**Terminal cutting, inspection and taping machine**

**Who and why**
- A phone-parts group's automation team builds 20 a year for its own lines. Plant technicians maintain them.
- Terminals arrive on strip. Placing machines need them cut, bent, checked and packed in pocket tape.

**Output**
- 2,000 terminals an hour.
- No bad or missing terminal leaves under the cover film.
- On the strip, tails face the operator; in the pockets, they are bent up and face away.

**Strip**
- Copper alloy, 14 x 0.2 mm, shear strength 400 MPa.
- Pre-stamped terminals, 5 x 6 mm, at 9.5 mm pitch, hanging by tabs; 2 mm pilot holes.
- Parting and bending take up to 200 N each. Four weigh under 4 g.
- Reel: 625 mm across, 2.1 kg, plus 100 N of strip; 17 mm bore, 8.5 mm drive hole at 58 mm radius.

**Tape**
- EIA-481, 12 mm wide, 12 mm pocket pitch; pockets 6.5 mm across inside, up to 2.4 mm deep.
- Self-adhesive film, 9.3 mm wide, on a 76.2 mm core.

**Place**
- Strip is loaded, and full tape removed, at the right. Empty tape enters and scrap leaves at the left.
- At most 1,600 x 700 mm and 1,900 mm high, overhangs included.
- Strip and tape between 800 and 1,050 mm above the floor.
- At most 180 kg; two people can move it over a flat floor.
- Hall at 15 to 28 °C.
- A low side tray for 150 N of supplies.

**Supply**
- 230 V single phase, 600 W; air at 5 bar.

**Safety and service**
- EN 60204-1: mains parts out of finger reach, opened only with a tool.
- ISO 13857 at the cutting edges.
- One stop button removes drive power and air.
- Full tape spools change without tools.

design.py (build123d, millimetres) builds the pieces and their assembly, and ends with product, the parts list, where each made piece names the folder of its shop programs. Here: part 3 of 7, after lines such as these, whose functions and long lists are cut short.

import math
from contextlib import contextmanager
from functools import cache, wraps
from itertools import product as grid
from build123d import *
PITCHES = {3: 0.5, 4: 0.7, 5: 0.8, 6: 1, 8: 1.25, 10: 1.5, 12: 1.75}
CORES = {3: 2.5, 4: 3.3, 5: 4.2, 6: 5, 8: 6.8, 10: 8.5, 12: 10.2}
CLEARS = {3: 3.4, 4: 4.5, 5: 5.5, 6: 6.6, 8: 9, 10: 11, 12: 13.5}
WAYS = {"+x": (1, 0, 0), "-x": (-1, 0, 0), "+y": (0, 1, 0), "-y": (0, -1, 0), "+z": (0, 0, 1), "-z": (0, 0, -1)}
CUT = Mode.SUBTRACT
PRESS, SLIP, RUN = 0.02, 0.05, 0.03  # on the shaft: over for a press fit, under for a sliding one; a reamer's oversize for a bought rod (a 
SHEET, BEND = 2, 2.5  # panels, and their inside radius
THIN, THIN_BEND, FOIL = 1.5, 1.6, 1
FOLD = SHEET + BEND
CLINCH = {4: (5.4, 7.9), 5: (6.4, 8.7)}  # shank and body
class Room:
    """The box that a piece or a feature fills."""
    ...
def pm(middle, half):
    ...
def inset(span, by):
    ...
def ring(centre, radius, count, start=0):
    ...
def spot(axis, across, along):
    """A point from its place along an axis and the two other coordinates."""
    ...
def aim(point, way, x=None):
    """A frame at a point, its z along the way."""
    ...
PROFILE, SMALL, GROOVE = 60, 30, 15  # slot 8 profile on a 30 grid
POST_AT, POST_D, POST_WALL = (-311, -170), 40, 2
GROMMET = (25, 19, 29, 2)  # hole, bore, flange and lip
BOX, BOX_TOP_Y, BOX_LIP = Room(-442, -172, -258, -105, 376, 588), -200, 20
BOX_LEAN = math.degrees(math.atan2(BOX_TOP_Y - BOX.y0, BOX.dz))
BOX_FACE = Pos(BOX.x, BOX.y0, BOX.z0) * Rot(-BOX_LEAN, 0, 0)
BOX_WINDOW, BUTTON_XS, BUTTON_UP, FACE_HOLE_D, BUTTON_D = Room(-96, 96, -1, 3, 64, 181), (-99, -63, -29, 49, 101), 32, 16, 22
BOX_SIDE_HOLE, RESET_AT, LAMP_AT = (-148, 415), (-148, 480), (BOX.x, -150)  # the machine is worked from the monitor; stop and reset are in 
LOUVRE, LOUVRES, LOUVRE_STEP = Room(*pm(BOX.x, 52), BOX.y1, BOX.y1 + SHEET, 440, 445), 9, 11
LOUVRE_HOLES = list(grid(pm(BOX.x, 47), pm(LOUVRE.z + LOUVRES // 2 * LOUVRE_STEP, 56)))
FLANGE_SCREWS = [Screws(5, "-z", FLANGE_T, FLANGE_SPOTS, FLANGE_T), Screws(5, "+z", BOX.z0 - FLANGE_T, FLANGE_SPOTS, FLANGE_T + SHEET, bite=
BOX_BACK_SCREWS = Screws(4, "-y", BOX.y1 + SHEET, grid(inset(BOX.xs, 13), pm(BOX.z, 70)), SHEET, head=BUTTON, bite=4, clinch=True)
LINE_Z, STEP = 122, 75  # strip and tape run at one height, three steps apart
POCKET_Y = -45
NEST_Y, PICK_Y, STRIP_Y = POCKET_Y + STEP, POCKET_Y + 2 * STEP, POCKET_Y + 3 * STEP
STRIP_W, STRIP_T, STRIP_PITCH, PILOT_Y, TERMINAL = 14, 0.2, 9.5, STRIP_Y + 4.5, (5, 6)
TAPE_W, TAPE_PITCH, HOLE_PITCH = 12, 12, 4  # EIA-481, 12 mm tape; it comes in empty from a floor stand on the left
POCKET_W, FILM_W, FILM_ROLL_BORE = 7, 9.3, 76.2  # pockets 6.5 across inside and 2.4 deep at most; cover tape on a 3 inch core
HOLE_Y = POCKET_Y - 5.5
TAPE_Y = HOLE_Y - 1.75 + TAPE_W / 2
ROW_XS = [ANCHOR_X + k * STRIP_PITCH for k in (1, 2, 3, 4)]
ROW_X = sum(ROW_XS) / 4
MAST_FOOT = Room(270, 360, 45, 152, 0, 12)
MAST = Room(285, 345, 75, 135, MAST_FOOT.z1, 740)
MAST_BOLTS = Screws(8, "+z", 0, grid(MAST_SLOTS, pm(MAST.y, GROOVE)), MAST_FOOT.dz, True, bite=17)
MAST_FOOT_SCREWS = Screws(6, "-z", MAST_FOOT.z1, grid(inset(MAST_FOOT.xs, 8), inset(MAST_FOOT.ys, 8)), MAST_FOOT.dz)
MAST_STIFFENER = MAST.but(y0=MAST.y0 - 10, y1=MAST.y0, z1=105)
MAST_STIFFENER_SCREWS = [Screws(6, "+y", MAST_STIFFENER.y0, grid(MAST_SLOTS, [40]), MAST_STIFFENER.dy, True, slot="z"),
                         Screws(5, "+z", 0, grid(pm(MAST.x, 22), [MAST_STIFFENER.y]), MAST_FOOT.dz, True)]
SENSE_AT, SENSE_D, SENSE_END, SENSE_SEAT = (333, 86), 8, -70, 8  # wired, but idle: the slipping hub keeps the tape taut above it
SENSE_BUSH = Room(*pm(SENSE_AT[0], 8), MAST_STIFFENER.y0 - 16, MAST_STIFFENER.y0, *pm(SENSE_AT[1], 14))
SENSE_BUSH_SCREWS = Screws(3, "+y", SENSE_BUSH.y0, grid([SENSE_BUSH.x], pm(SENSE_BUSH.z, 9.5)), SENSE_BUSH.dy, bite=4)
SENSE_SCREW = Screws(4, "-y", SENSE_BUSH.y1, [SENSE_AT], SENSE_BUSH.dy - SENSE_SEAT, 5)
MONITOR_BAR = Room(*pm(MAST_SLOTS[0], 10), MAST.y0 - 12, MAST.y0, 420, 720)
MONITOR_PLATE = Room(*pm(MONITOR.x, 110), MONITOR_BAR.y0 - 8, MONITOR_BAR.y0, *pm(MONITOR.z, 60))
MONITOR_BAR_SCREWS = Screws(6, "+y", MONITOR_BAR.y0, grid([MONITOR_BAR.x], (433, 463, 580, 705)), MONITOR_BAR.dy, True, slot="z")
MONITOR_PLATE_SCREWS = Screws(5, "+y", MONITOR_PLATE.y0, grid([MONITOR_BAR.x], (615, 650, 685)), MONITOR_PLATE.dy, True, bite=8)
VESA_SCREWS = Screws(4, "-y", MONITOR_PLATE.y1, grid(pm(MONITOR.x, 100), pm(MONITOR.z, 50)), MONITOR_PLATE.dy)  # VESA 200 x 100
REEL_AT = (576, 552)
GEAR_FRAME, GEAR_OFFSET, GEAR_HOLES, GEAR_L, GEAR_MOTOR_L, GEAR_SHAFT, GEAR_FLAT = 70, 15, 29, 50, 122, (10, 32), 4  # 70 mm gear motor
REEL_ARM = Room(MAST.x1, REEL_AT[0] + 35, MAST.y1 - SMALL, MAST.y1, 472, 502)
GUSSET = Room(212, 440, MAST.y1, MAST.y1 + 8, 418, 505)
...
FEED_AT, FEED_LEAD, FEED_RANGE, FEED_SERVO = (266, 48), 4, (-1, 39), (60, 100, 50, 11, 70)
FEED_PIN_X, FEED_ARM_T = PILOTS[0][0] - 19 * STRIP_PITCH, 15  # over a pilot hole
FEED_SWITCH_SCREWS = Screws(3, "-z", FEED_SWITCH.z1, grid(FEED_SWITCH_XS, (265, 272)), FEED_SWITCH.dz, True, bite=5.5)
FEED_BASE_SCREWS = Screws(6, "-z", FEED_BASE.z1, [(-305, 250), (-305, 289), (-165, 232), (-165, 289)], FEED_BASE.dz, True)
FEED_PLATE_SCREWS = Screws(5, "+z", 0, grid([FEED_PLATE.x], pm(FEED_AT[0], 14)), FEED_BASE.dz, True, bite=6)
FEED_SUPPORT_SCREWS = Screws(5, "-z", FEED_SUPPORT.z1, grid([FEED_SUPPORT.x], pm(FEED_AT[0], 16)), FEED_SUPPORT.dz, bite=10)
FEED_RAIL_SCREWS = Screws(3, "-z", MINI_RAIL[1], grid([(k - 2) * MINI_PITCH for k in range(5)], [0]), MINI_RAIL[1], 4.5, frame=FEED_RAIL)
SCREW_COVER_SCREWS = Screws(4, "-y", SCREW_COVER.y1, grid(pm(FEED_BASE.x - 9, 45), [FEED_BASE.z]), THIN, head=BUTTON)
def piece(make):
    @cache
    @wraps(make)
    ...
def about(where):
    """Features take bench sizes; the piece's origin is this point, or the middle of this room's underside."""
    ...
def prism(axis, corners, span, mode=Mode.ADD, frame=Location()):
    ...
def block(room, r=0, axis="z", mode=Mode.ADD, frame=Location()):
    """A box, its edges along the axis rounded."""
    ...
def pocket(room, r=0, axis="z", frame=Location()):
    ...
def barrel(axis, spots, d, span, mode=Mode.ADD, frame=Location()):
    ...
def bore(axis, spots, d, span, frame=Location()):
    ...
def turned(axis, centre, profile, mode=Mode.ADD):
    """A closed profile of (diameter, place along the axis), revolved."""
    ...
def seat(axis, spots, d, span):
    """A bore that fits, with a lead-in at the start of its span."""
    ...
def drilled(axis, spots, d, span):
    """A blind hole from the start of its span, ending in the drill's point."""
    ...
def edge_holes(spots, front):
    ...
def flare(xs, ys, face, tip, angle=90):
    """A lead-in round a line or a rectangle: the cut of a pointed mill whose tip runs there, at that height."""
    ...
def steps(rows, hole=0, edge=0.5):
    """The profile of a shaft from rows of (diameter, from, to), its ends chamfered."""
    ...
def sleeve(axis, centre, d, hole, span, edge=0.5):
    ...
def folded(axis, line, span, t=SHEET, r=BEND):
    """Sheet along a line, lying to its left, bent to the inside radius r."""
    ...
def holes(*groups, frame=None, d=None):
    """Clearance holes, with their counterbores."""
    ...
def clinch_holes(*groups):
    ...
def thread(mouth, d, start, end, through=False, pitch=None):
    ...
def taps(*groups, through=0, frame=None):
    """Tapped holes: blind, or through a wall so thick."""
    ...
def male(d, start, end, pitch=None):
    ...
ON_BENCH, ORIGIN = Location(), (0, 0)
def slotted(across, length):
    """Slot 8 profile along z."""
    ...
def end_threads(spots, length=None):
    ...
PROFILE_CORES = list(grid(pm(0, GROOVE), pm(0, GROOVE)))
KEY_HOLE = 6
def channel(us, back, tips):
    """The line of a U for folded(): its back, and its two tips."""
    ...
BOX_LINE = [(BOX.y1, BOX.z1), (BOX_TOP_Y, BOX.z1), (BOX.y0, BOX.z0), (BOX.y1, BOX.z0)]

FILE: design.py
@piece
def make_box_shell():
    with BuildPart() as p, about(BOX):
        folded("x", BOX_LINE, BOX.xs)
        pocket(BOX_WINDOW, 1, "y", BOX_FACE)
        bore("y", list(grid(BUTTON_XS, [BUTTON_UP])), FACE_HOLE_D, BOX_WINDOW.ys, BOX_FACE)
        bore("z", POST_AT, GROMMET[0], (BOX.z0, BOX.z0 + SHEET))
        bore("z", LAMP_AT, 20, (BOX.z1 - SHEET, BOX.z1))
        bore("z", ring(LAMP_AT, 27, 3, 30), CLEARS[4], (BOX.z1 - SHEET, BOX.z1))
        holes(FLANGE_SCREWS[1], d=CLINCH[5][0])
    return p.part


def box_side(s):
    x, lean = BOX.x + s * BOX.dx / 2, math.radians(BOX_LEAN)
    z0, z1 = inset(BOX.zs, SHEET)
    front = [(BOX.y0 + SHEET / math.cos(lean) + (z - BOX.z0) * math.tan(lean), z, BEND) for z in (z1, z0)]
    prism("x", [*front, (BOX.y1 - FOLD, z0), (BOX.y1 - FOLD, z1)], (x, x - s * SHEET))
    folded("z", [(x, BOX.y1 - BOX_LIP), (x, BOX.y1), (x - s * BOX_LIP, BOX.y1)][::s], (z0, z1))
    bore("x", BOX_SIDE_HOLE, BUTTON_D + 0.3, BOX.xs)
    clinch_holes(BOX_BACK_SCREWS)


@piece
def make_box_left_side():
    with BuildPart() as p, about((BOX.x0, BOX.y, BOX.z0)):
        box_side(-1)
        bore("x", RESET_AT, BUTTON_D + 0.3, BOX.xs)
    return p.part


@piece
def make_box_right_side():
    with BuildPart() as p, about((BOX.x1, BOX.y, BOX.z0)):
        box_side(1)
    return p.part


BOX_BACK = BOX.but(y0=BOX.y1, y1=BOX.y1 + SHEET)


@piece
def make_box_back():
    with BuildPart() as p, about(BOX_BACK):
        block(BOX_BACK, 2, "y")
        for k in range(LOUVRES):
            pocket(LOUVRE, LOUVRE.dz / 2, "y", Pos(0, 0, k * LOUVRE_STEP))
        bore("y", LOUVRE_HOLES, CLEARS[4], BOX_BACK.ys)
        holes(BOX_BACK_SCREWS)
    return p.part


# ================================================================ mast, reel stand and guide
@piece
def make_mast():
    with BuildPart() as p:
        slotted(PROFILE, MAST.dz)
        end_threads(PROFILE_CORES)
        bore("x", (REEL_ARM.y - MAST.y, REEL_ARM.z - MAST.z0), KEY_HOLE, pm(0, SMALL))
    return p.part


@piece
def make_mast_foot():
    with BuildPart() as p, about(MAST_FOOT):
        block(MAST_FOOT, 3)
        holes(MAST_BOLTS, MAST_FOOT_SCREWS, MAST_STIFFENER_SCREWS[1])
    return p.part


@piece
def make_mast_stiffener():
    with BuildPart() as p, about(MAST_STIFFENER):
        block(MAST_STIFFENER)
        holes(MAST_STIFFENER_SCREWS[0])
        taps(MAST_STIFFENER_SCREWS[1])
        taps(SENSE_BUSH_SCREWS, through=MAST_STIFFENER.dy)
    return p.part


@piece
def make_insulating_bush():
    b = SENSE_BUSH
    with BuildPart() as p, about(b):
        block(b, 5, "y")
        bore("y", SENSE_AT, SENSE_D + 0.1, (b.y0, b.y0 + SENSE_SEAT))
        holes(SENSE_BUSH_SCREWS, SENSE_SCREW)
    return p.part


@piece
def make_sensing_rod():
    with BuildPart() as p:
        barrel("z", ORIGIN, SENSE_D, (0, SENSE_BUSH.y0 + SENSE_SEAT - SENSE_END))
        thread(aim((0, 0, 0), "+z"), SENSE_SCREW.d, 0, SENSE_SCREW.bite + 2)
    return p.part


@piece
def make_monitor_bar():
    with BuildPart() as p, about(MONITOR_BAR):
        block(MONITOR_BAR)
        holes(MONITOR_BAR_SCREWS)
        taps(MONITOR_PLATE_SCREWS, through=MONITOR_BAR.dy)
    return p.part


@piece
def make_monitor_plate():
    with BuildPart() as p, about(MONITOR_PLATE):
        block(MONITOR_PLATE, 5, "y")
        holes(MONITOR_PLATE_SCREWS, VESA_SCREWS)
    return p.part


@piece
def make_reel_arm():
    with BuildPart() as p:
        slotted(SMALL, REEL_ARM.dx)
        end_threads([ORIGIN])
    return p.part


@piece
def make_arm_gusset():
    g, knee = GUSSET, REEL_ARM.z0 - 7
    with BuildPart() as p, about(g):
        prism("y", [(g.x0, g.z1, 3), (g.x0, knee, 3), (g.x0 + 50, g.z0, 3), (MAST.x1 - 5, g.z0, 3), (MAST.x1 + 40, knee, 5), (g.x1, knee, 3), (g.x1, g.z1, 3)], g.ys)
        holes(*GUSSET_SCREWS)
    return p.part


@piece
def make_reel_motor_plate():
    with BuildPart() as p, about(REEL_PLATE):
        block(REEL_PLATE)
        bore("y", REEL_AT, OLDHAM_D + 4, REEL_PLATE.ys)
        holes(*REEL_PLATE_SCREWS)
        taps(REEL_MOTOR_SCREWS, through=REEL_PLATE.dy, frame=ON_BENCH)
    return p.part

@piece
def make_reel_block():
    with BuildPart() as p, about(REEL_BLOCK):
        block(REEL_BLOCK)
        taps(REEL_PLATE_SCREWS[1], REEL_SUPPORT_SCREWS[1], *REEL_COVER_SCREWS)
    return p.part


def bearing_seat(axis, centre, bearing, mouth, back, count=2):
    """A bore for bearings from the mouth, and a shoulder for their outer rings."""
    inward = math.copysign(1, back - mouth)
    seat(axis, centre, bearing[1] - PRESS, (mouth, mouth + inward * count * bearing[2]))  # N7
    bore(axis, centre, bearing[1] - bearing[2] * 0.4, (mouth, back))


@piece
def make_reel_support():
    with BuildPart() as p, about(REEL_SUPPORT):
        block(REEL_SUPPORT)
        bearing_seat("y", REEL_AT, BIG_BEARING, *REEL_SUPPORT.ys)
        holes(*REEL_SUPPORT_SCREWS)
    return p.part


@piece
def make_reel_cover():
    left, right = inset(REEL_BLOCK.xs, -THIN)  # the left leg is short
    with BuildPart() as p, about(REEL_BLOCK):
        folded("y", [(right, REEL_BLOCK.z0 + 4), (right, REEL_PLATE.z1), (left, REEL_PLATE.z1), (left, REEL_BLOCK.z1 - 7)], inset(REEL_BLOCK.ys, 0.5), THIN, THIN_BEND)
        holes(*REEL_COVER_SCREWS)
    return p.part


def clip_groove(shoulder):
    """Across, from, to."""
    start = shoulder + 2 * BIG_BEARING[2]
    return CLIP_GROOVE, start, start + CLIP_SLOT


def drive_shaft(shoulder, end, *rows):
    """A shaft in the gear motor's frame: the coupling's stub with its flat, head, journal, circlip groove, a sliding seat to the end, and further rows."""
    groove, head = clip_groove(shoulder), OLDHAM_ZS[1]
    turned("z", ORIGIN, steps([(STUB_D - SLIP, OLDHAM_GAP[1], head), (DRIVE_HEAD_D, head, shoulder), (BIG_BEARING[0], shoulder, groove[1]), groove,
                               (BIG_BEARING[0] - SLIP, groove[2], end), *rows]))
    pocket(Room(STUB_FLAT, STUB_D, *pm(0, STUB_D), *STUB_FLAT_SPAN))


REEL_SHOULDER = REEL_SUPPORT.y0 - REEL_PLATE.y0
REEL_FLAT_SPAN = (DOG.y0 - REEL_PLATE.y0, LOCK_YS[1] + 6 - REEL_PLATE.y0)


@piece
def make_reel_shaft():
    with BuildPart() as p:
        drive_shaft(REEL_SHOULDER, REEL_FLAT_SPAN[1])
        pocket(Room(SHAFT_FLAT, 10, -10, 10, *REEL_FLAT_SPAN))
    return p.part


@piece
def make_drive_dog():
    x, z = REEL_AT
    with BuildPart() as p, about((x, DOG.y0, z)):
        prism("y", [(DOG.x0, DOG.z0, 8), (x + 18, DOG.z0), (x + 26, z - 11, 4), (DOG.x1, z - 11), (DOG.x1, z + 11), (x + 26, z + 11, 4), (x + 18, DOG.z1), (DOG.x0, DOG.z1, 8)], DOG.ys)
        seat("y", REEL_AT, BIG_BEARING[0], DOG.ys)
        bore("y", [(x + DOG_PIN_R, z), (x + DOG_PIN_R - 16, z)], DOG_PIN_D - PRESS, DOG.ys)
        taps(DOG_GRUB, through=x - DOG.x0 - SHAFT_FLAT)
    return p.part


@piece
def make_lock_collar():
    with BuildPart() as p, about((REEL_AT[0], LOCK_YS[0], REEL_AT[1])):
        sleeve("y", REEL_AT, LOCK_D, BIG_BEARING[0], LOCK_YS)
        taps(LOCK_GRUB, through=LOCK_D / 2 - SHAFT_FLAT)
    return p.part


GUIDE_DATUM = (MAST.x, GUIDE_YS[0], GUIDE_LINE[0][1])


@piece
def make_guide_plate():
    with BuildPart() as p, about(GUIDE_DATUM):
        prism("y", GUIDE_LINE, (GUIDE_YS[0], GUIDE_YS[0] + SHEET))
        holes(*GUIDE_SCREWS[:2])
    return p.part


@piece
def make_rear_guide_plate():
    with BuildPart() as p, about(GUIDE_DATUM):
        prism("y", GUIDE_LINE, (GUIDE_YS[0], GUIDE_YS[0] + SHEET))
        holes(GUIDE_SCREWS[1])
        bore("y", LOOP_AT, LOOP_WASHER[1] + 0.2, GUIDE_YS)
    return p.part


@piece
def make_loop_rod():
    with BuildPart() as p:
        barrel("z", ORIGIN, SENSE_D, (0, LOOP_ROD_L))
        thread(aim((0, 0, 0), "+z"), LOOP_SCREW.d, 0, LOOP_SCREW.bite + 2)
    return p.part


@piece
def make_guide_spacer():
    length = GUIDE_YS[1] - GUIDE_YS[0] - 2 * SHEET
    with BuildPart() as p:
        sleeve("z", ORIGIN, 10, 0, (0, length))
        thread(aim((0, 0, 0), "+z"), 4, 0, 8)
        thread(aim((0, 0, length), "-z"), 4, 0, 8)
    return p.part


@piece
def make_guide_bracket():
    with BuildPart() as p, about(GUIDE_BRACKET):
        block(GUIDE_BRACKET)
        holes(GUIDE_BRACKET_SCREWS)
        taps(GUIDE_SCREWS[0])
    return p.part


# ================================================================ winder and film spool
WINDER_DATUM = (WINDER_AT[0], WINDER_YS[0], WINDER_AT[1])


@piece
def make_winder_arm():
    tip = [(SLANT * Pos(WINDER_W / 2, 0, s - GEAR_OFFSET)).position for s in pm(0, WINDER_W / 2)]
    run = 1 / math.tan(math.radians(WINDER_LEAN))
    with BuildPart() as p, about(WINDER_DATUM):
        prism("y", [(t.X, t.Z) for t in tip] + [(t.X - t.Z * run, 0) for t in tip[::-1]], WINDER_YS)
        bore("y", WINDER_AT, 25, WINDER_YS)
        holes(WINDER_BRIDGE_SCREWS[0], frame=ON_BENCH)
        taps(WINDER_MOTOR_SCREWS, through=WINDER_YS[1] - WINDER_YS[0], frame=ON_BENCH)
        taps(WINDER_FOOT_SCREWS)
    return p.part


@piece
def make_winder_bridge():
    with BuildPart() as p, about(WINDER_BRIDGE):
        block(WINDER_BRIDGE)
        taps(*WINDER_BRIDGE_SCREWS)
    return p.part


@piece
def make_winder_support():
    with BuildPart() as p, about(WINDER_SUPPORT):
        block(WINDER_SUPPORT, 3, "y")
        bearing_seat("y", ORIGIN, BIG_BEARING, *WINDER_SUPPORT.ys)
        holes(WINDER_BRIDGE_SCREWS[1])
    return p.part


NUT_D, NUT_L = 10, 23  # DIN 466
WINDER_SHOULDER = WINDER_SUPPORT.y0 - WINDER_YS[0]
WINDER_FLAT_SPAN = (RING_YS[1] - RING_W + 1 - WINDER_YS[0], WINDER_NUT_Y - 4 - WINDER_YS[0])


@piece
def make_winder_shaft():
    land, collar, nut = (y - WINDER_YS[0] for y in (WINDER_SUPPORT.y1 + 1, RING_YS[0], WINDER_NUT_Y))
    with BuildPart() as p:
        drive_shaft(WINDER_SHOULDER, land, (BIG_BEARING[0] - 1, land, collar), (AXLE_D - SLIP, collar, nut - 4), (NUT_D, nut - 4, nut + NUT_L))
        pocket(Room(AXLE_FLAT, AXLE_D, *pm(0, AXLE_D), *WINDER_FLAT_SPAN))
        male(NUT_D, nut - 1, nut + NUT_L)
    return p.part


@piece
def make_pressure_ring():
    with BuildPart() as p, about((WINDER_AT[0], RING_YS[0], WINDER_AT[1])):
        sleeve("y", WINDER_AT, RING_D, AXLE_D, (RING_YS[0], RING_YS[0] + RING_W))
        taps(RING_GRUBS[0], through=(RING_D - AXLE_D + SLIP) / 2)
    return p.part


@piece
def make_friction_disc():
    with BuildPart() as p:
        barrel("y", ORIGIN, RING_D, (0, FELT_T))
        bore("y", ORIGIN, AXLE_D + 0.5, (0, FELT_T))
    return p.part


def spool_disc(centre, y, d, radius, window, turn):
    span = (y, y + SHEET)
    with about(spot("y", centre, y)):
        barrel("y", centre, d, span)
        bore("y", ring(centre, radius, 4, turn), window, span)
        bore("y", centre, AXLE_D + 1, span)
        bore("y", ring(centre, CORE_SCREW_R, 4, 45), CLEARS[4], span)


@piece
def make_winder_disc():
    with BuildPart() as p:
        spool_disc(WINDER_AT, SPOOL_YS[0], *WINDER_DISC)
    return p.part


@piece
def make_film_disc():
    with BuildPart() as p:
        spool_disc(FILM_AT, FILM_SPOOL_YS[0], *FILM_DISC)
    return p.part


@piece
def make_spool_core():
    (x, z), (wide, start) = WINDER_AT, TAPE_SLOT
    with BuildPart() as p, about((x, CORE_YS[0], z)):
        barrel("y", WINDER_AT, CORE_D, CORE_YS)
        bore("y", WINDER_AT, AXLE_D, CORE_YS)
        pocket(Room(x + start, x + CORE_D, *CORE_YS, *pm(z, wide / 2)), wide / 2, "y")
        taps(*SPOOL_SCREWS[WINDER_AT], through=CORE_W)
    return p.part


@piece
def make_film_core():  # the roll is pushed on its four lobes, which grip it
    _, radius, window, turn = FILM_DISC
    with BuildPart() as p, about(spot("y", FILM_AT, FILM_CORE_YS[0])):
        barrel("y", FILM_AT, FILM_ROLL_BORE + 0.1, FILM_CORE_YS)
        bore("y", FILM_AT, AXLE_D, FILM_CORE_YS)
        bore("y", ring(FILM_AT, radius, 4, turn), window, FILM_CORE_YS)
        taps(*SPOOL_SCREWS[FILM_AT], through=FILM_CORE_YS[1] - FILM_CORE_YS[0])
    return p.part


FILM_AXLE = aim((FILM_AT[0], FILM_ARM_YS[0], FILM_AT[1]), "-y")


@piece
def make_film_axle():
    collar, nut = (FILM_ARM_YS[0] - y for y in FILM_RING_YS[::-1])
    with BuildPart() as p:
        turned("z", ORIGIN, steps([(ROD_D, 0, collar), (AXLE_D - SLIP, collar, nut - 4), (NUT_D, nut - 4, nut + NUT_L)]))
        thread(aim((0, 0, 0), "+z"), 8, 0, 16)
        male(NUT_D, nut - 1, nut + NUT_L)
    return p.part


@piece
def make_limit_plate():
    y = FILM_RING_YS[0]
    with BuildPart() as p, about(spot("y", FILM_AT, y)):
        turned("y", FILM_AT, steps([(52, y, y + 4), (RING_D, y + 4, y + RING_W)], AXLE_D))
        bore("y", ring(FILM_AT, 21.5, 3, 15), 5, (y, y + RING_W))
        taps(RING_GRUBS[2], through=(RING_D - AXLE_D + SLIP) / 2)
    return p.part


FILM_DATUM = (FILM_AT[0], FILM_ARM_YS[0], FILM_AT[1])


@piece
def make_film_arm():
    x, z = FILM_AT
    foot = CLAMPS[2].position.Z - 4
    with BuildPart() as p, about(FILM_DATUM):
        prism("y", [(x - 18, z + 18, 17), (x - 18, foot, 8), (x + 28, foot, 8), (x + 28, foot + 30, 8), (x + 14, z + 18, 17)], FILM_ARM_YS)
        bore("y", FILM_AT, CLEARS[8], FILM_ARM_YS)
        holes(FILM_ARM_SCREWS, frame=ON_BENCH)
    return p.part


# ================================================================ camera stand
@piece
def make_rod_stand():
    with BuildPart() as p, about(STAND):
        block(STAND, 6)
        barrel("z", CAMERA_ROD, STAND_D, (0, STAND_H))
        seat("z", CAMERA_ROD, ROD_D + SLIP, (STAND_H, 0))
        holes(STAND_SCREWS)
        taps(STAND_GRUBS[0], through=(STAND_D - ROD_D) / 2, frame=ON_BENCH)
    return p.part


@piece
def make_camera_rod():
    with BuildPart() as p:
        barrel("z", ORIGIN, ROD_D, (0, CAMERA_ROD_L))
    return p.part


@piece
def make_film_rod():
    with BuildPart() as p:
        barrel("z", ORIGIN, ROD_D, (0, FILM_ROD_L))
    return p.part


@piece
def make_rod_clamp():
    with BuildPart() as p:
        block(CLAMP, 2)
        seat("z", ORIGIN, ROD_D + SLIP, CLAMP.zs)
        holes(CLAMP_SCREWS[0])
        taps(CLAMP_SCREWS[0], through=CLAMP.x1 - CLAMP_SLIT / 2)
        taps(CLAMP_UNDER_SCREWS[0], FILM_ARM_SCREWS)
        pocket(CLAMP.but(x0=-CLAMP_SLIT / 2, x1=CLAMP_SLIT / 2, y0=0))
    return p.part


@piece
def make_light_plate():
    with BuildPart() as p, about(LIGHT_PLATE):
        block(LIGHT_PLATE, 2)
        barrel("z", CAMERA_AT, LIGHT_D - 20, LIGHT_PLATE.zs)
        bore("z", CAMERA_AT, TUBE_D + 0.2, LIGHT_PLATE.zs)
        holes(LIGHT_SCREWS, CLAMP_UNDER_SCREWS[0], frame=ON_BENCH)
    return p.part


@piece
def make_light_tube():
    with BuildPart() as p, about((*CAMERA_AT, LINE_Z)):
        barrel("z", CAMERA_AT, TUBE_D, (LINE_Z + 6, CAMERA.z0 - LENS_L))
        bore("z", CAMERA_AT, TUBE_D - 2 * TUBE_WALL, (LINE_Z, CAMERA.z0))
    return p.part


@piece
def make_camera_arm():
    with BuildPart() as p, about(CAMERA_ARM):
        block(CAMERA_ARM, 2)
        holes(CAMERA_PLATE_SCREWS, CLAMP_UNDER_SCREWS[1], frame=ON_BENCH)
    return p.part


@piece
def make_camera_plate():
    with BuildPart() as p, about(CAMERA_PLATE):
        block(CAMERA_PLATE)
        holes(CAMERA_SCREWS)
        taps(CAMERA_PLATE_SCREWS)
    return p.part


# ================================================================ tape track and index drive
@piece
def make_track_support():
    s, (long, high) = SUPPORT, SUPPORT_FOOT
    y0, y1 = pm(s.y, long / 2)
    with BuildPart() as p, about(s):
        prism("x", [(y0, 0), (y1, 0), (y1, high), (s.y1, high, 3.5), (s.y1, s.z1), (s.y0, s.z1), (s.y0, high, 3.5), (y0, high)], s.xs)
        holes(SUPPORT_SCREWS[0])
        taps(TRACK_SCREWS)
    return p.part


@piece
def make_tape_track():
    with BuildPart() as p, about(TRACK):
        block(TRACK)
        pocket(Room(*TRACK.xs, *pm(TAPE_Y, TAPE_W / 2 + 0.15), LINE_Z - TAPE_SEAT, LINE_Z))
        pocket(Room(*TRACK.xs, *pm(POCKET_Y, POCKET_GROOVE[0] / 2), LINE_Z - POCKET_GROOVE[1], LINE_Z))
        pocket(Room(*pm(INDEX_AT[0], 27), *pm(HOLE_Y, 3.5), TRACK.z0, LINE_Z - POCKET_GROOVE[1] - 1.5), 3.5)
        pocket(Room(*pm(INDEX_AT[0], 20), *pm(HOLE_Y, PIN_SLOT / 2), *TRACK.zs), PIN_SLOT / 2)
        thread(aim((TAPE_SENSOR_X, POCKET_Y, TRACK.z0), "+z"), 4, 0, TRACK.dz - POCKET_GROOVE[1], True)
        holes(TRACK_SCREWS)
        taps(*HOLD_DOWN_SCREWS, WHEEL_SEAT_SCREWS, PRESS_SCREW, through=TRACK.dz)
        taps(OUTLET_SCREWS, REJECT_SCREWS)
    return p.part


def hold_down(k, window=None):
    room = HOLD_DOWNS[k]
    with about(room):
        block(room, 2)
        if window:
            pocket(Room(*window, *room.zs), 2)
        holes(HOLD_DOWN_SCREWS[k])


@piece
def make_inlet_hold_down():
    with BuildPart() as p:
        hold_down(0)
    return p.part


@piece
def make_load_hold_down():
    with BuildPart() as p:
        hold_down(1, (*pm(ROW_X + 4, 28), *pm(POCKET_Y, 4)))
    return p.part


@piece
def make_camera_hold_down():
    with BuildPart() as p:
        hold_down(2, (CAMERA_AT[0] - 24, CAMERA_AT[0] + 42, *pm(POCKET_Y, 4)))
    return p.part


@piece
def make_outlet_hold_down():
    room, turn = HOLD_DOWNS[3], math.radians(LIP_TURN)
    knee = room.x1 + (TAPE_BEND + THIN) * math.tan(turn / 2)
    with BuildPart() as p:
        hold_down(3, (*pm(INDEX_AT[0], 16), *pm(HOLE_Y, 2)))
        with about(room):
            folded("y", [(room.x1, room.z0), (knee, room.z0), (knee + LIP_L * math.cos(turn), room.z0 + LIP_L * math.sin(turn))], OUTLET.ys, THIN, TAPE_BEND)
    return p.part


@piece
def make_outlet_guide():
    with BuildPart() as p, about(OUTLET):
        folded("y", [(OUTLET.x1, OUTLET.z0), (OUTLET.x0, OUTLET.z0), (OUTLET.x0, TRACK.z0 - 6)], OUTLET.ys, THIN, THIN_BEND)
        holes(OUTLET_SCREWS)
    return p.part


@piece
def make_reject_box():
    b = REJECT_BOX
    with BuildPart() as p, about(b):
        folded("x", [(b.y0, b.z1), (b.y0, b.z0), (b.y1, b.z0), (b.y1, b.z0 + 14)], inset(b.xs, 2), FOIL, FOIL)
        folded("y", channel(b.xs, b.z0, b.z0 + 14), inset(b.ys, 2), FOIL, FOIL)
        holes(REJECT_SCREWS)
    return p.part


@piece
def make_index_base():
    with BuildPart() as p, about(INDEX_BASE):
        block(INDEX_BASE, 2)
        holes(INDEX_BASE_SCREWS, INDEX_SEAT_SCREWS)
    return p.part


@piece
def make_reducer_seat():
    with BuildPart() as p, about(REDUCER_SEAT):
        block(REDUCER_SEAT)
        seat("y", INDEX_AT, REDUCER_PILOT + SLIP, REDUCER_SEAT.ys)
        holes(REDUCER_SCREWS, frame=ON_BENCH)
        taps(INDEX_SEAT_SCREWS, *GUARD_SCREWS)
    return p.part


@piece
def make_index_bearing_seat():
    with BuildPart() as p, about(INDEX_SEAT):
        block(INDEX_SEAT)
        bearing_seat("y", INDEX_AT, SMALL_BEARING, *INDEX_SEAT.ys[::-1])
        taps(INDEX_SEAT_SCREWS)
    return p.part


INDEX_DATUM = (INDEX_AT[0], HOLE_Y, INDEX_AT[1])


@piece
def make_index_shaft():
    journal, (face, end) = INDEX_SEAT.y1 - 2 * SMALL_BEARING[2] - 1, PIN_WHEEL_YS
    with BuildPart() as p, about(INDEX_DATUM):
        turned("y", INDEX_AT, steps([(SMALL_BEARING[0] - SLIP, REDUCER_SEAT.y0 + INDEX_COUPLING[2] - 12, journal), (SMALL_BEARING[0], journal, INDEX_SEAT.y1), (14.5, INDEX_SEAT.y1, face - 9),
                                     (PIN_HUB_D, face - 9, face), (PIN_SPIGOT - SLIP, face, end + 1)]))
        taps(PIN_WHEEL_SCREWS)
    return p.part


@piece
def make_pin_wheel():
    land = 0.3  # straight for the thickness of the tape, in the 1.5 holes of EIA-481
    flank = [(PIN_R - 0.1, PIN_W / 2), (PIN_R + land, PIN_W / 2), (PIN_R + PIN_H, PIN_W / 2 - (PIN_H - land) * math.tan(math.radians(PIN_TAPER)))]
    tooth = [(r, -w) for r, w in flank] + flank[::-1]
    with BuildPart() as p, about(INDEX_DATUM):
        prism("y", [tuple(Vector(*INDEX_AT) + Vector(*t).rotate(Axis.Z, 90 + k * 360 / PINS))[:2] for k in range(PINS) for t in tooth], PIN_WHEEL_YS)
        bore("y", INDEX_AT, PIN_SPIGOT, PIN_WHEEL_YS)
        holes(PIN_WHEEL_SCREWS)
    return p.part


@piece
def make_motor_guard():
    with BuildPart() as p, about(GUARD):
        folded("y", channel(GUARD.xs, GUARD.z1, GUARD.z0), GUARD.ys, THIN, 2)
        holes(*GUARD_SCREWS)
    return p.part


@piece
def make_wheel_seat():
    s, face = WHEEL_SEAT, GUIDE_WHEEL_YS[1]
    with BuildPart() as p, about(s):
        prism("z", [(s.x0, face), (s.x0 + 20, face), (s.x0 + 20, s.y0, 4.5), (s.x1, s.y0), (s.x1, s.y1), (s.x0, s.y1)], s.zs)
        holes(WHEEL_SEAT_SCREWS)
        thread(aim(spot("y", GUIDE_WHEEL_AT, face), "+y"), 4, 0, s.y1 - face, True)
        thread(aim(spot("y", PIVOT_AT, s.y0), "+y"), 4, 0, s.dy, True)
    return p.part


@piece
def make_press_link():
    k = LINK
    with BuildPart() as p, about(k):
        prism("y", [(k.x0, k.z0), (k.x0 + 4, k.z0), (k.x0 + 8, k.z0 + 2, 3), (k.x1 - 17, k.z0 + 2, 3), (k.x1 - 13, LINE_Z), (k.x1, LINE_Z),
                    (k.x1, k.z1 - 4, 3), (k.x1 + LINK_TAB, k.z1 - 4), (k.x1 + LINK_TAB, k.z1), (k.x0, k.z1, 4)], k.ys)
        bore("y", PIVOT_AT, WHEEL_PIN, k.ys)
        bore("z", (PRESS_SPRING_X, k.y), CLEARS[4], (LINE_Z, k.z1))
        thread(aim(spot("y", PRESS_WHEEL_AT, k.y0), "+y"), 4, 0, k.dy, True)
    return p.part

@piece
def make_film_wheel():
    a, b = inset((0, TAPE_W), 0.1)
    with BuildPart() as p:
        turned("y", ORIGIN, steps([(WHEEL_D, a, WHEEL_GROOVE[1]), WHEEL_GROOVE, (WHEEL_D, WHEEL_GROOVE[2], b)], WHEEL_PIN, 0.3))
        for span in zip((a, b), WHEEL_LAND):
            bore("y", ORIGIN, WHEEL_RELIEF, span)
    return p.part


@piece
def make_guide_wheel():  # its flanges lay the film over the pockets, clear of the sprocket holes
    a, b = inset((0, TAPE_W), 0.1)
    with BuildPart() as p:
        turned("y", ORIGIN, steps([(WHEEL_FLANGE_D, a, FILM_GROOVE[1]), FILM_GROOVE, (WHEEL_FLANGE_D, FILM_GROOVE[2], b)], WHEEL_PIN, 0.3))
    return p.part


def coil(wire, d, fitted, free):
    barrel("z", ORIGIN, d, (0, fitted))
    bore("z", ORIGIN, d - 2 * wire, (0, fitted))


@piece
def make_press_spring():
    with BuildPart() as p:
        coil(*PRESS_SPRING)
    return p.part


@piece
def make_slip_spring():
    with BuildPart() as p:
        coil(*SLIP_SPRING)
    return p.part


@piece
def make_nozzle_spring():
    with BuildPart() as p:
        coil(*NOZZLE_SPRING)
    return p.part


# ================================================================ transfer and heads
@piece
def make_transfer_base():
    with BuildPart() as p, about(TRANSFER_BASE):
        block(TRANSFER_BASE, 3)
        bore("z", TRANSFER_DOWELS.spots, TRANSFER_DOWELS.free, TRANSFER_BASE.zs)
        holes(TRANSFER_BASE_SCREWS, UPRIGHT_SCREWS)
    return p.part


@piece
def make_upright():
    u, notch = UPRIGHT, TRANSFER_STIFFENER
    with BuildPart() as p, about(u):
        prism("y", [(u.x0, u.z0), (notch.x0, u.z0), (notch.x0, notch.z1 + 5, 5), (u.x1, notch.z1 + 5), (u.x1, u.z1), (u.x0 + 8, u.z1), (u.x0 + 5, u.z1 - 3),
                    (u.x0 + 5, UPRIGHT_SHOULDER + 5, 6), (u.x0, UPRIGHT_SHOULDER)], u.ys)
        bore("y", list(grid([u.x1 - 14], [111 + 12.5 * k for k in range(4)])), 4.5, u.ys)
        taps(UPRIGHT_SCREWS, TRANSFER_STIFFENER_SCREWS, RAIL_PLATE_SCREWS)
    return p.part


@piece
def make_transfer_stiffener():
    with BuildPart() as p, about(TRANSFER_STIFFENER):
        block(TRANSFER_STIFFENER)
        holes(TRANSFER_STIFFENER_SCREWS)
        edge_holes(grid([TRANSFER_STIFFENER.x], STIFFENER_EDGE_ZS), TRANSFER_STIFFENER.y0)
    return p.part


@piece
def make_rail_plate():
    r, (y, z) = RAIL_PLATE, RAIL_PLATE_DROP
    with BuildPart() as p, about(r):
        prism("x", [(r.y0, r.z0), (r.y1, r.z0), (r.y1, z), (y, z, 8), (y, r.z1), (r.y0, r.z1)], r.xs)
        holes(RAIL_PLATE_SCREWS, SHOCK_SEAT_SCREWS)
        taps(TRANSFER_RAIL_SCREWS, TRANSFER_DUCT_SCREWS, through=r.dx, frame=ON_BENCH)
        taps(CYLINDER_BRACKET_SCREWS)
    return p.part


@piece
def make_carriage():
    with BuildPart() as p, about(CARRIAGE):
        block(CARRIAGE)
        holes(CARRIAGE_SCREWS, frame=ON_BENCH)
        taps(SLIDE_SCREWS, through=CARRIAGE.dx)
        taps(LUG_SCREWS)
    return p.part


@piece
def make_absorber_seat():
    with BuildPart() as p, about(SHOCK_SEAT):
        block(SHOCK_SEAT)
        thread(aim((SHOCK_X, SHOCK_SEAT.y0, SHOCK_SEAT.z), "+y"), 8, 0, SHOCK_SEAT.dy, True, SHOCK_PITCH)
        taps(SHOCK_SEAT_SCREWS)
    return p.part


NOSE_Y = CYLINDER_BRACKET.y1 - 10


@piece
def make_cylinder_bracket():
    b = CYLINDER_BRACKET
    with BuildPart() as p, about(b):
        prism("x", [(b.y0, b.z0), (b.y1, b.z0), (b.y1, b.z1), (NOSE_Y, b.z1), (NOSE_Y, b.z0 + 8, 4.5), (b.y0, b.z0 + 8)], b.xs)
        bore("y", TRANSFER_CYLINDER_AT, 10.5, (NOSE_Y, b.y1))
        holes(CYLINDER_BRACKET_SCREWS)
    return p.part


@piece
def make_carriage_lug():
    g = LUG
    with BuildPart() as p, about(g):
        prism("y", [(g.x1, g.z0), (g.x1, g.z1 - 14), (g.x1 - 14, g.z1), (g.x0, g.z1, 4), (g.x0, g.z1 - 20, 4), (CARRIAGE.x0 - 4, g.z1 - 24, 6), (CARRIAGE.x0 - 4, g.z0)], g.ys)
        bore("y", TRANSFER_CYLINDER_AT, CLEARS[5], g.ys)
        holes(LUG_SCREWS)
    return p.part


@piece
def make_head_plate():
    with BuildPart() as p, about(HEAD_PLATE):
        block(HEAD_PLATE)
        bore("x", (POCKET_Y, PITCH_Z + 1), 10, HEAD_PLATE.xs)
        holes(HEAD_PLATE_SCREWS[0], HEAD_BAR_SCREWS[0])
        taps(COMB_SCREWS[0])
        taps(RIB_SCREWS[0][1], through=HEAD_PLATE.dx)
        edge_holes(grid([HEAD_PLATE.x], HEAD_EDGE_ZS), HEAD_PLATE.y0)
    return p.part


@piece
def make_tube_comb():
    with BuildPart() as p, about(TUBE_COMB):
        block(TUBE_COMB)
        bore("x", COMB_HOLES, 4, TUBE_COMB.xs)
        holes(COMB_SCREWS[0])
    return p.part


@piece
def make_head_bar():
    with BuildPart() as p, about(HEAD_BAR):
        block(HEAD_BAR)
        holes(LIMIT_SCREWS[0])
        taps(HEAD_BAR_SCREWS[0])
        taps(RIB_SCREWS[0][0], through=HEAD_BAR.dz)
    return p.part


@piece
def make_head_rib():
    r = HEAD_RIB
    x, z = r.x0 + RIB_T, r.z0 + RIB_T
    with BuildPart() as p, about(r):
        prism("y", [(r.x0, r.z0), (r.x1, r.z0), (r.x1, z), (x + 13, z, 5), (x, z + 9, 5), (x, r.z1), (r.x0, r.z1)], r.ys)
        holes(*RIB_SCREWS[0])
    return p.part


@piece
def make_limit_block():
    b = LIMIT_BLOCK
    with BuildPart() as p, about(b):
        block(b)
        drilled("x", list(grid(PITCH_ROD_YS, [PITCH_ROD_Z])), PITCH_ROD_D + RUN, (b.x1, b.x1 - 6.5))
        bore("x", (POCKET_Y, PITCH_Z), CLEARS[5], b.xs)
        for y in pm(POCKET_Y, PIN_CYLINDER[3]):
            thread(aim((b.x1, y, PITCH_Z), "-x"), 3, 0, b.dx, True)
        taps(LIMIT_SCREWS[0])
    return p.part


def nozzle_seats(xs, y, face, inward):
    """Seats, in whose drill points the springs stand, each with the cross hole for its keeper."""
    deep = NOZZLE_IN + NOZZLE_SPRING[2] - 0.3 * (NOZZLE_D - NOZZLE_SPRING[1])
    drilled("z", list(grid(xs, [y])), NOZZLE_D, (face, face + inward * deep))
    bore("y", [(x + KEEPER_OFF, face + inward * KEEPER_DEEP) for x in xs], KEEPER[0] - PRESS, pm(y, KEEPER[1] / 2))


def vacuum_ports(b, xs):
    for x in xs:
        bore("y", (x, BARB_Z), CORES[3], (b.y, b.y1))
        thread(aim((x, b.y1, BARB_Z), "-y"), 3, 0, 5, True)


@piece
def make_pitch_plate():
    b, (y0, y1) = PITCH_PLATE, NOSE_YS
    with BuildPart() as p, about(b):
        prism("x", [(b.y0, b.z0), (y0, b.z0, 2.6), (y0, NOSE_Z), (y1, NOSE_Z), (y1, b.z0, 2.6), (b.y1, b.z0), (b.y1, b.z1), (b.y0, b.z1)], b.xs)
        nozzle_seats([b.x], b.y, NOSE_Z, 1)
        vacuum_ports(b, [b.x])
        seat("x", list(grid(PITCH_ROD_YS, [PITCH_ROD_Z])), PITCH_BUSH[0] - PRESS, b.xs[::-1])
        thread(aim((b.x0, POCKET_Y, PITCH_Z), "+x"), 4, 0, b.dx, True)
        pocket(LINK_WINDOW, 1.6, "x")
        bore("z", (b.x, b.y), PITCH_PIN_D - PRESS, (LINK_WINDOW.z1, b.z1))
    return p.part


@piece
def make_pitch_link():
    with BuildPart() as p:
        with BuildSketch():
            SlotCenterPoint((TAPE_PITCH / 2, 0), ORIGIN, PITCH_LINK_W)
            Circle((PITCH_PIN_D - PRESS) / 2, mode=CUT)
            SlotCenterPoint(((STRIP_PITCH + TAPE_PITCH) / 2, 0), (TAPE_PITCH, 0), PITCH_PIN_D + RUN, mode=CUT)
        extrude(amount=PITCH_LINK_T)
    return p.part


@piece
def make_nozzle():
    d, long = NOZZLE_TIP
    with BuildPart() as p:
        turned("z", ORIGIN, steps([(NOZZLE_D - RUN, -NOZZLE_IN, NOZZLE_OUT - long), (d, NOZZLE_OUT - long, NOZZLE_OUT)], NOZZLE_BORE, 0.2))
        pocket(Room(NOZZLE_FLAT, NOZZLE_D, *pm(0, NOZZLE_D), *NOZZLE_FLAT_SPAN))
    return p.part


@piece
def make_nozzle_block():
    b = NOZZLE_BLOCK
    with BuildPart() as p, about(b):
        block(b)
        block(Room(*pm(ROW_X, 20), *NOSE_YS, NOSE_Z, b.z0))
        nozzle_seats(ROW_XS, b.y, NOSE_Z, 1)
        vacuum_ports(b, ROW_XS)
        taps(LIMIT_SCREWS[0])
    return p.part


# ================================================================ turn module
@piece
def make_lift_base():
    with BuildPart() as p, about(LIFT_BASE):
        block(LIFT_BASE, 3)
        seat("z", LIFT_RODS, BUSH_D + SLIP, LIFT_BASE.zs)
        bore("z", LIFT_AT, 20, LIFT_BASE.zs)
        bore("z", LIFT_DOWELS.spots, LIFT_DOWELS.free, LIFT_BASE.zs)
        holes(LIFT_BASE_SCREWS, LIFT_CYLINDER_SCREWS)
        taps(BUSH_SCREWS, through=LIFT_BASE.dz)
    return p.part


@piece
def make_lift_rod():
    d, long = LIFT_ROD
    with BuildPart() as p:
        barrel("z", ORIGIN, d, (-long, 0))
        thread(aim((0, 0, 0), "-z"), 5, 0, 12)
    return p.part


@piece
def make_lower_plate():
    with BuildPart() as p, about(LOWER_PLATE):
        block(LOWER_PLATE, 3)
        seat("z", TURN_AT, VANE_PILOT + SLIP, LOWER_PLATE.zs)
        bore("z", TURN_TUBE_WAYS, 4.2, LOWER_PLATE.zs)
        holes(VANE_SCREWS, LIFT_ROD_SCREWS, LIFT_JOINT_SCREW)
        taps(SPACER_SCREWS, TURN_STOP_SCREWS, through=LOWER_PLATE.dz)
    return p.part


@piece
def make_turn_stop():
    with BuildPart() as p, about(TURN_STOP):
        block(TURN_STOP)
        for x in TURN_SHOCK_XS:
            thread(aim((x, TURN_STOP.y0, TURN_DOG_Z), "+y"), 8, 0, TURN_STOP.dy, True, SHOCK_PITCH)
        holes(TURN_STOP_SCREWS)
    return p.part


@piece
def make_upper_plate():
    with BuildPart() as p, about(UPPER_PLATE):
        block(UPPER_PLATE, 3)
        bearing_seat("z", TURN_AT, SMALL_BEARING, *UPPER_PLATE.zs, count=1)
        bore("z", TURN_TUBE_WAYS, 4.2, UPPER_PLATE.zs)
        bore("z", NEST_DOWELS.spots, NEST_DOWELS.tight, UPPER_PLATE.zs)
        holes(SPACER_SCREWS)
        taps(NEST_SCREWS, through=UPPER_PLATE.dz)
    return p.part


@piece
def make_plate_spacer():
    with BuildPart() as p:
        sleeve("z", ORIGIN, 10, CLEARS[4], (0, UPPER_PLATE.z0 - LOWER_PLATE.z1))
    return p.part


TURN_DATUM = (*TURN_AT, LOWER_PLATE.z1)


@piece
def make_turn_shaft():
    x, y = TURN_AT
    with BuildPart() as p, about(TURN_DATUM):
        turned("z", TURN_AT, steps([(TURN_HUB_D, LOWER_PLATE.z1 + 1, UPPER_PLATE.z0 - 1), (14.5, UPPER_PLATE.z0 - 1, UPPER_PLATE.z0), (SMALL_BEARING[0], UPPER_PLATE.z0, UPPER_PLATE.z1 - 2),
                                    (SMALL_BEARING[0] - SLIP, UPPER_PLATE.z1 - 2, TURN_ARM.z1)]))
        bore("z", TURN_AT, VANE_SHAFT[0], (LOWER_PLATE.z1, LOWER_PLATE.z0 + VANE_SHAFT[1] + 2))
        bore("x", (y, TURN_DOG_Z), TURN_DOG_D - PRESS, (x, x + TURN_HUB_D / 2))
        pocket(Room(x + TURN_FLAT, x + 7, *pm(y, 6), *TURN_ARM.zs))
        taps(TURN_GRUBS[0], through=TURN_HUB_D / 2 - 3.5)
    return p.part


@piece
def make_turn_arm():
    a, (x, y) = TURN_ARM, TURN_AT
    half = [(a.x1, a.y0), (a.x1, a.y0 + 12), (x + 12, a.y0 + 20, 6), (x + 12, a.y1 - 20, 6), (a.x1, a.y1 - 12), (a.x1, a.y1)]
    with BuildPart() as p, about(a):
        prism("z", half + [(2 * x - c[0], 2 * y - c[1], *c[2:]) for c in half], a.zs)
        seat("z", TURN_AT, SMALL_BEARING[0], a.zs)
        taps(TURN_GRUBS[1], through=6.5)
        for row, barb, last, plug, end_plug in zip(TURN_ROWS, TURN_BARB_YS, (ROW_XS[0], ROW_XS[3]), ROW_PLUGS, END_PLUGS):
            block(Room(*a.xs, *pm(row, KEEPER[1] / 2), a.z1, TURN_RIB_Z))
            nozzle_seats(ROW_XS, row, TURN_RIB_Z, -1)
            drilled("x", (row, TURN_GALLERY_Z), CORES[3], (plug.mouths[0].position.X, last - 0.5 * sum(WAYS[plug.way])))
            drilled("y", (x, TURN_GALLERY_Z), CORES[4], (end_plug.mouths[0].position.Y, barb + 2 * sum(WAYS[end_plug.way])))
            for g in (plug, end_plug):
                thread(g.mouths[0], g.d, 0, round(g.length + 1.6 * PITCHES[g.d], 1), True)
            thread(aim((x, barb, a.z1), "-z"), 3, 0, a.z1 - TURN_GALLERY_Z, True)
    return p.part


def terminal_rooms(y, zs, play):
    return [Room(*pm(x, (TERMINAL[0] + play) / 2), *pm(y, (TERMINAL[1] + play) / 2), *zs) for x in ROW_XS]


@piece
def make_nest():  # the turn has brought each tail to the back
    floor = NEST.z1 - BED_DEPTH
    with BuildPart() as p, about(NEST):
        block(NEST, 3)
        for room in terminal_rooms(NEST_Y, (floor, NEST.z1), BED_PLAY):
            bed = room.but(y1=room.y1 + TAIL_ROOM)
            pocket(bed, TOOTH_R)
            flare(inset(bed.xs, TOOTH_R), inset(bed.ys, TOOTH_R), NEST.z1, NEST.z1 - TOOTH_R - BED_LEAD_IN)
        bore("z", list(grid(ROW_XS, [NEST_Y])), 3, (floor, floor - 1.5))  # for an empty nozzle
        drilled("z", NEST_DOWELS.spots, NEST_DOWELS.free, (NEST.z0, NEST.z0 + NEST_DOWELS.length / 2 + 2))
        holes(NEST_SCREWS)
        edge_holes(grid(NEST_EDGE_XS, [NEST.z]), NEST.y0)
    return p.part


# ================================================================ die
@piece
def make_die_cheek():
    c = DIE_CHEEK
    with BuildPart() as p, about(c):
        prism("x", [(c.y0, 0), (c.y1, 0), (c.y1, c.z1), (DIE_THROAT, c.z1), (DIE_THROAT, DIE_PLATE.z0, 4), (c.y0, DIE_PLATE.z0)], c.xs)
        taps(DIE_FOOT_SCREWS, DIE_WALL_SCREWS, DIE_TOP_SCREWS, DIE_PLATE_SCREWS)
        drilled("z", DIE_DOWELS.spots[0], DIE_DOWELS.free, (0, DIE_DOWELS.length / 2 + 2))
        taps(DIE_GUARD_SCREWS[0], through=c.dx)
    return p.part


@piece
def make_die_guard():
    g = DIE_GUARD
    with BuildPart() as p, about(g):
        folded("z", channel(g.xs, *g.ys), g.zs, SHEET, SHEET)
        holes(*DIE_GUARD_SCREWS)
    return p.part


@piece
def make_ram_block():
    with BuildPart() as p, about(RAM_BLOCK):
        block(RAM_BLOCK, 3)
        holes(RAM_BLOCK_SCREW)
    return p.part


@piece
def make_die_wall():
    with BuildPart() as p, about(DIE_WALL):
        block(DIE_WALL)
        holes(DIE_WALL_SCREWS)
        taps(DIE_TOP_SCREWS)
    return p.part


@piece
def make_die_top_plate():
    with BuildPart() as p, about(DIE_TOP):
        block(DIE_TOP, 3)
        bore("z", (ROW_X, STRIP_Y), 30, DIE_TOP.zs)
        holes(DIE_TOP_SCREWS)
        taps(DIE_CYLINDER_SCREWS, through=DIE_TOP.dz)
    return p.part


DIE_WINDOWS = [room.but(y0=room.y0 - STRIP_T) for room in terminal_rooms(STRIP_Y, DIE_PLATE.zs, DIE_PLAY)]  # the tail rises at the front


@piece
def make_die_plate(stock=0):
    d, (x0, x1) = DIE_PLATE, pm(ROW_X, 58)
    with BuildPart() as p, about(d):
        prism("z", [(d.x0, d.y0), (d.x1, d.y0), (d.x1, d.y1), (x1, d.y1, 4.5), (x1, RAM.y1, 4), (x0, RAM.y1, 4), (x0, d.y1, 4.5), (d.x0, d.y1)], d.zs)
        for window in DIE_WINDOWS:
            pocket(Room(*inset(window.xs, stock), *inset(window.ys, stock), *window.zs), TOOTH_R)
            flare(inset(window.xs, TOOTH_R), pm(window.y0 + TOOTH_R, 0), d.z1, d.z1 - TOOTH_R - WIPE_EDGE)
        for relief in terminal_rooms(STRIP_Y, (d.z0, d.z1 - DIE_LAND), DIE_RELIEF):
            pocket(relief.but(y0=relief.y0 - TAIL_ROOM), TOOTH_R)
        pocket(Room(*pm(ROW_X, 23), *pm(STRIP_Y, 8), d.z0, d.z1 - 6), 3.5)
        bore("z", STRIPPER_DOWELS.spots, STRIPPER_DOWELS.tight, d.zs)
        seat("z", DIE_POSTS, DIE_POST_D - 2 * stock, d.zs[::-1])
        bore("z", PILOTS, PILOT_D + 0.2, d.zs)
        holes(DIE_PLATE_SCREWS)
        taps(STRIPPER_SCREWS)
        taps(DIE_POST_GRUBS, through=DIE_POST_GRUBS.length)
    return p.part


def strip_channel(room):
    """The strip's tunnel, which it enters at the right through a flared mouth."""
    wide, high, long = MOUTH
    half = [(room.x0, CHANNEL_W / 2), (room.x1 - long, CHANNEL_W / 2), (room.x1, wide / 2)]
    prism("z", [(x, STRIP_Y - w) for x, w in half] + [(x, STRIP_Y + w) for x, w in half[::-1]], (LINE_Z, LINE_Z + CHANNEL_H), CUT)
    flare(pm(room.x1, 0), pm(STRIP_Y, CHANNEL_W / 2), LINE_Z, LINE_Z + high, 120)


@piece
def make_stripper():
    with BuildPart() as p, about(STRIPPER):
        block(STRIPPER)
        strip_channel(STRIPPER)
        for window in terminal_rooms(STRIP_Y, STRIPPER.zs, 0.4):
            pocket(window, TOOTH_R)
        bore("z", PILOTS, PILOT_D + 0.2, STRIPPER.zs)
        bore("z", STRIPPER_DOWELS.spots, STRIPPER_DOWELS.free, STRIPPER.zs)
        holes(STRIPPER_SCREWS)
    return p.part


@piece
def make_guide_post(stock=0):
    with BuildPart() as p:
        turned("z", ORIGIN, steps([(d + 2 * stock, *span) for d, *span in GUIDE_POST]))
    return p.part

@piece
def make_ram():
    with BuildPart() as p, about(RAM):
        block(RAM, 3)
        barrel("z", (ROW_X, STRIP_Y), DIE_CYLINDER[5], (RAM.z1, DIE_TOP.z1 - DIE_CYLINDER[6]))
        seat("z", DIE_POSTS, RAM_SEAT_D, RAM.zs)
        bore("z", PUNCH_DOWELS.spots, PUNCH_DOWELS.tight, RAM.zs)
        holes(RAM_SCREW)
        taps(PUNCH_SCREWS)
    return p.part


@piece
def make_punch(stock=0):
    with BuildPart() as p, about(PUNCH):
        block(PUNCH)
        for tooth in terminal_rooms(STRIP_Y, (PUNCH.z0 - PUNCH_L, PUNCH.z0), 2 * stock):
            block(tooth, TOOTH_R + stock)
        bore("z", PILOTS, PILOT_D, PUNCH.zs)
        bore("z", PILOTS, PILOT[0], (PUNCH.z1 - PILOT[1], PUNCH.z1))
        bore("z", PUNCH_DOWELS.spots, PUNCH_DOWELS.tight, PUNCH.zs)
        holes(PUNCH_SCREWS)
    return p.part


# ================================================================ strip rails and feeder
FEED_SLOT = Room(FEED_PIN_X - FEED_RANGE[1] - 4, FEED_PIN_X - FEED_RANGE[0] + 4, *pm(PILOT_Y, 1.75), LINE_Z - 3, LINE_Z + STRIP_COVER_T)


@piece
def make_inlet_rail():
    with BuildPart() as p, about(STRIP_IN):
        block(STRIP_IN)
        holes(STRIP_RAIL_SCREWS)
        taps(STRIP_COVER_SCREWS[0], FEELER_SCREWS, through=STRIP_IN.dz)
        thread(aim((STRIP_SENSOR_X, STRIP_Y, STRIP_IN.z0), "+z"), 4, 0, STRIP_IN.dz, True)
    return p.part


@piece
def make_feed_rail():
    with BuildPart() as p, about(STRIP_OUT):
        block(STRIP_OUT)
        pocket(FEED_SLOT, FEED_SLOT.dy / 2)
        holes(STRIP_RAIL_SCREWS)
        taps(STRIP_COVER_SCREWS[1], through=STRIP_OUT.dz)
    return p.part


INLET_COVER, FEED_COVER = (r.but(z0=LINE_Z, z1=LINE_Z + STRIP_COVER_T) for r in (STRIP_IN, STRIP_OUT))


@piece
def make_inlet_cover():
    with BuildPart() as p, about(INLET_COVER):
        block(INLET_COVER)
        strip_channel(INLET_COVER)
        bore("z", (STRIP_SENSOR_X, STRIP_Y), 6, INLET_COVER.zs)  # the fibre head looks into the open when no strip is there
        holes(STRIP_COVER_SCREWS[0], FEELER_SCREWS)
    return p.part


@piece
def make_feed_cover():
    with BuildPart() as p, about(FEED_COVER):
        block(FEED_COVER)
        strip_channel(FEED_COVER)
        pocket(FEED_SLOT, FEED_SLOT.dy / 2)
        holes(STRIP_COVER_SCREWS[1])
    return p.part


@piece
def make_insulating_block():
    b, nose = FEELER, FEELER_NOSE
    with BuildPart() as p, about(b):
        prism("y", [(b.x0, b.z0), (nose.x0, b.z0, 6.5), (nose.x0, nose.z0), (b.x1, nose.z0), (b.x1, b.z1), (b.x0, b.z1)], b.ys)
        bore("y", FEELER_ROD, FEELER_ROD_D + RUN, FEELER.ys)
        holes(FEELER_SCREWS)
        thread(FEELER_GRUB.mouths[0], FEELER_GRUB.d, 0, FEELER_GRUB.length + FEELER_ROD_D + 2)
    return p.part


@piece
def make_feed_base():
    with BuildPart() as p, about(FEED_BASE):
        block(FEED_BASE)
        holes(FEED_BASE_SCREWS, FEED_PLATE_SCREWS)
        taps(FEED_RAIL_SCREWS, FEED_SUPPORT_SCREWS, FEED_SWITCH_SCREWS, through=FEED_BASE.dz, frame=ON_BENCH)
        taps(SCREW_COVER_SCREWS)
    return p.part
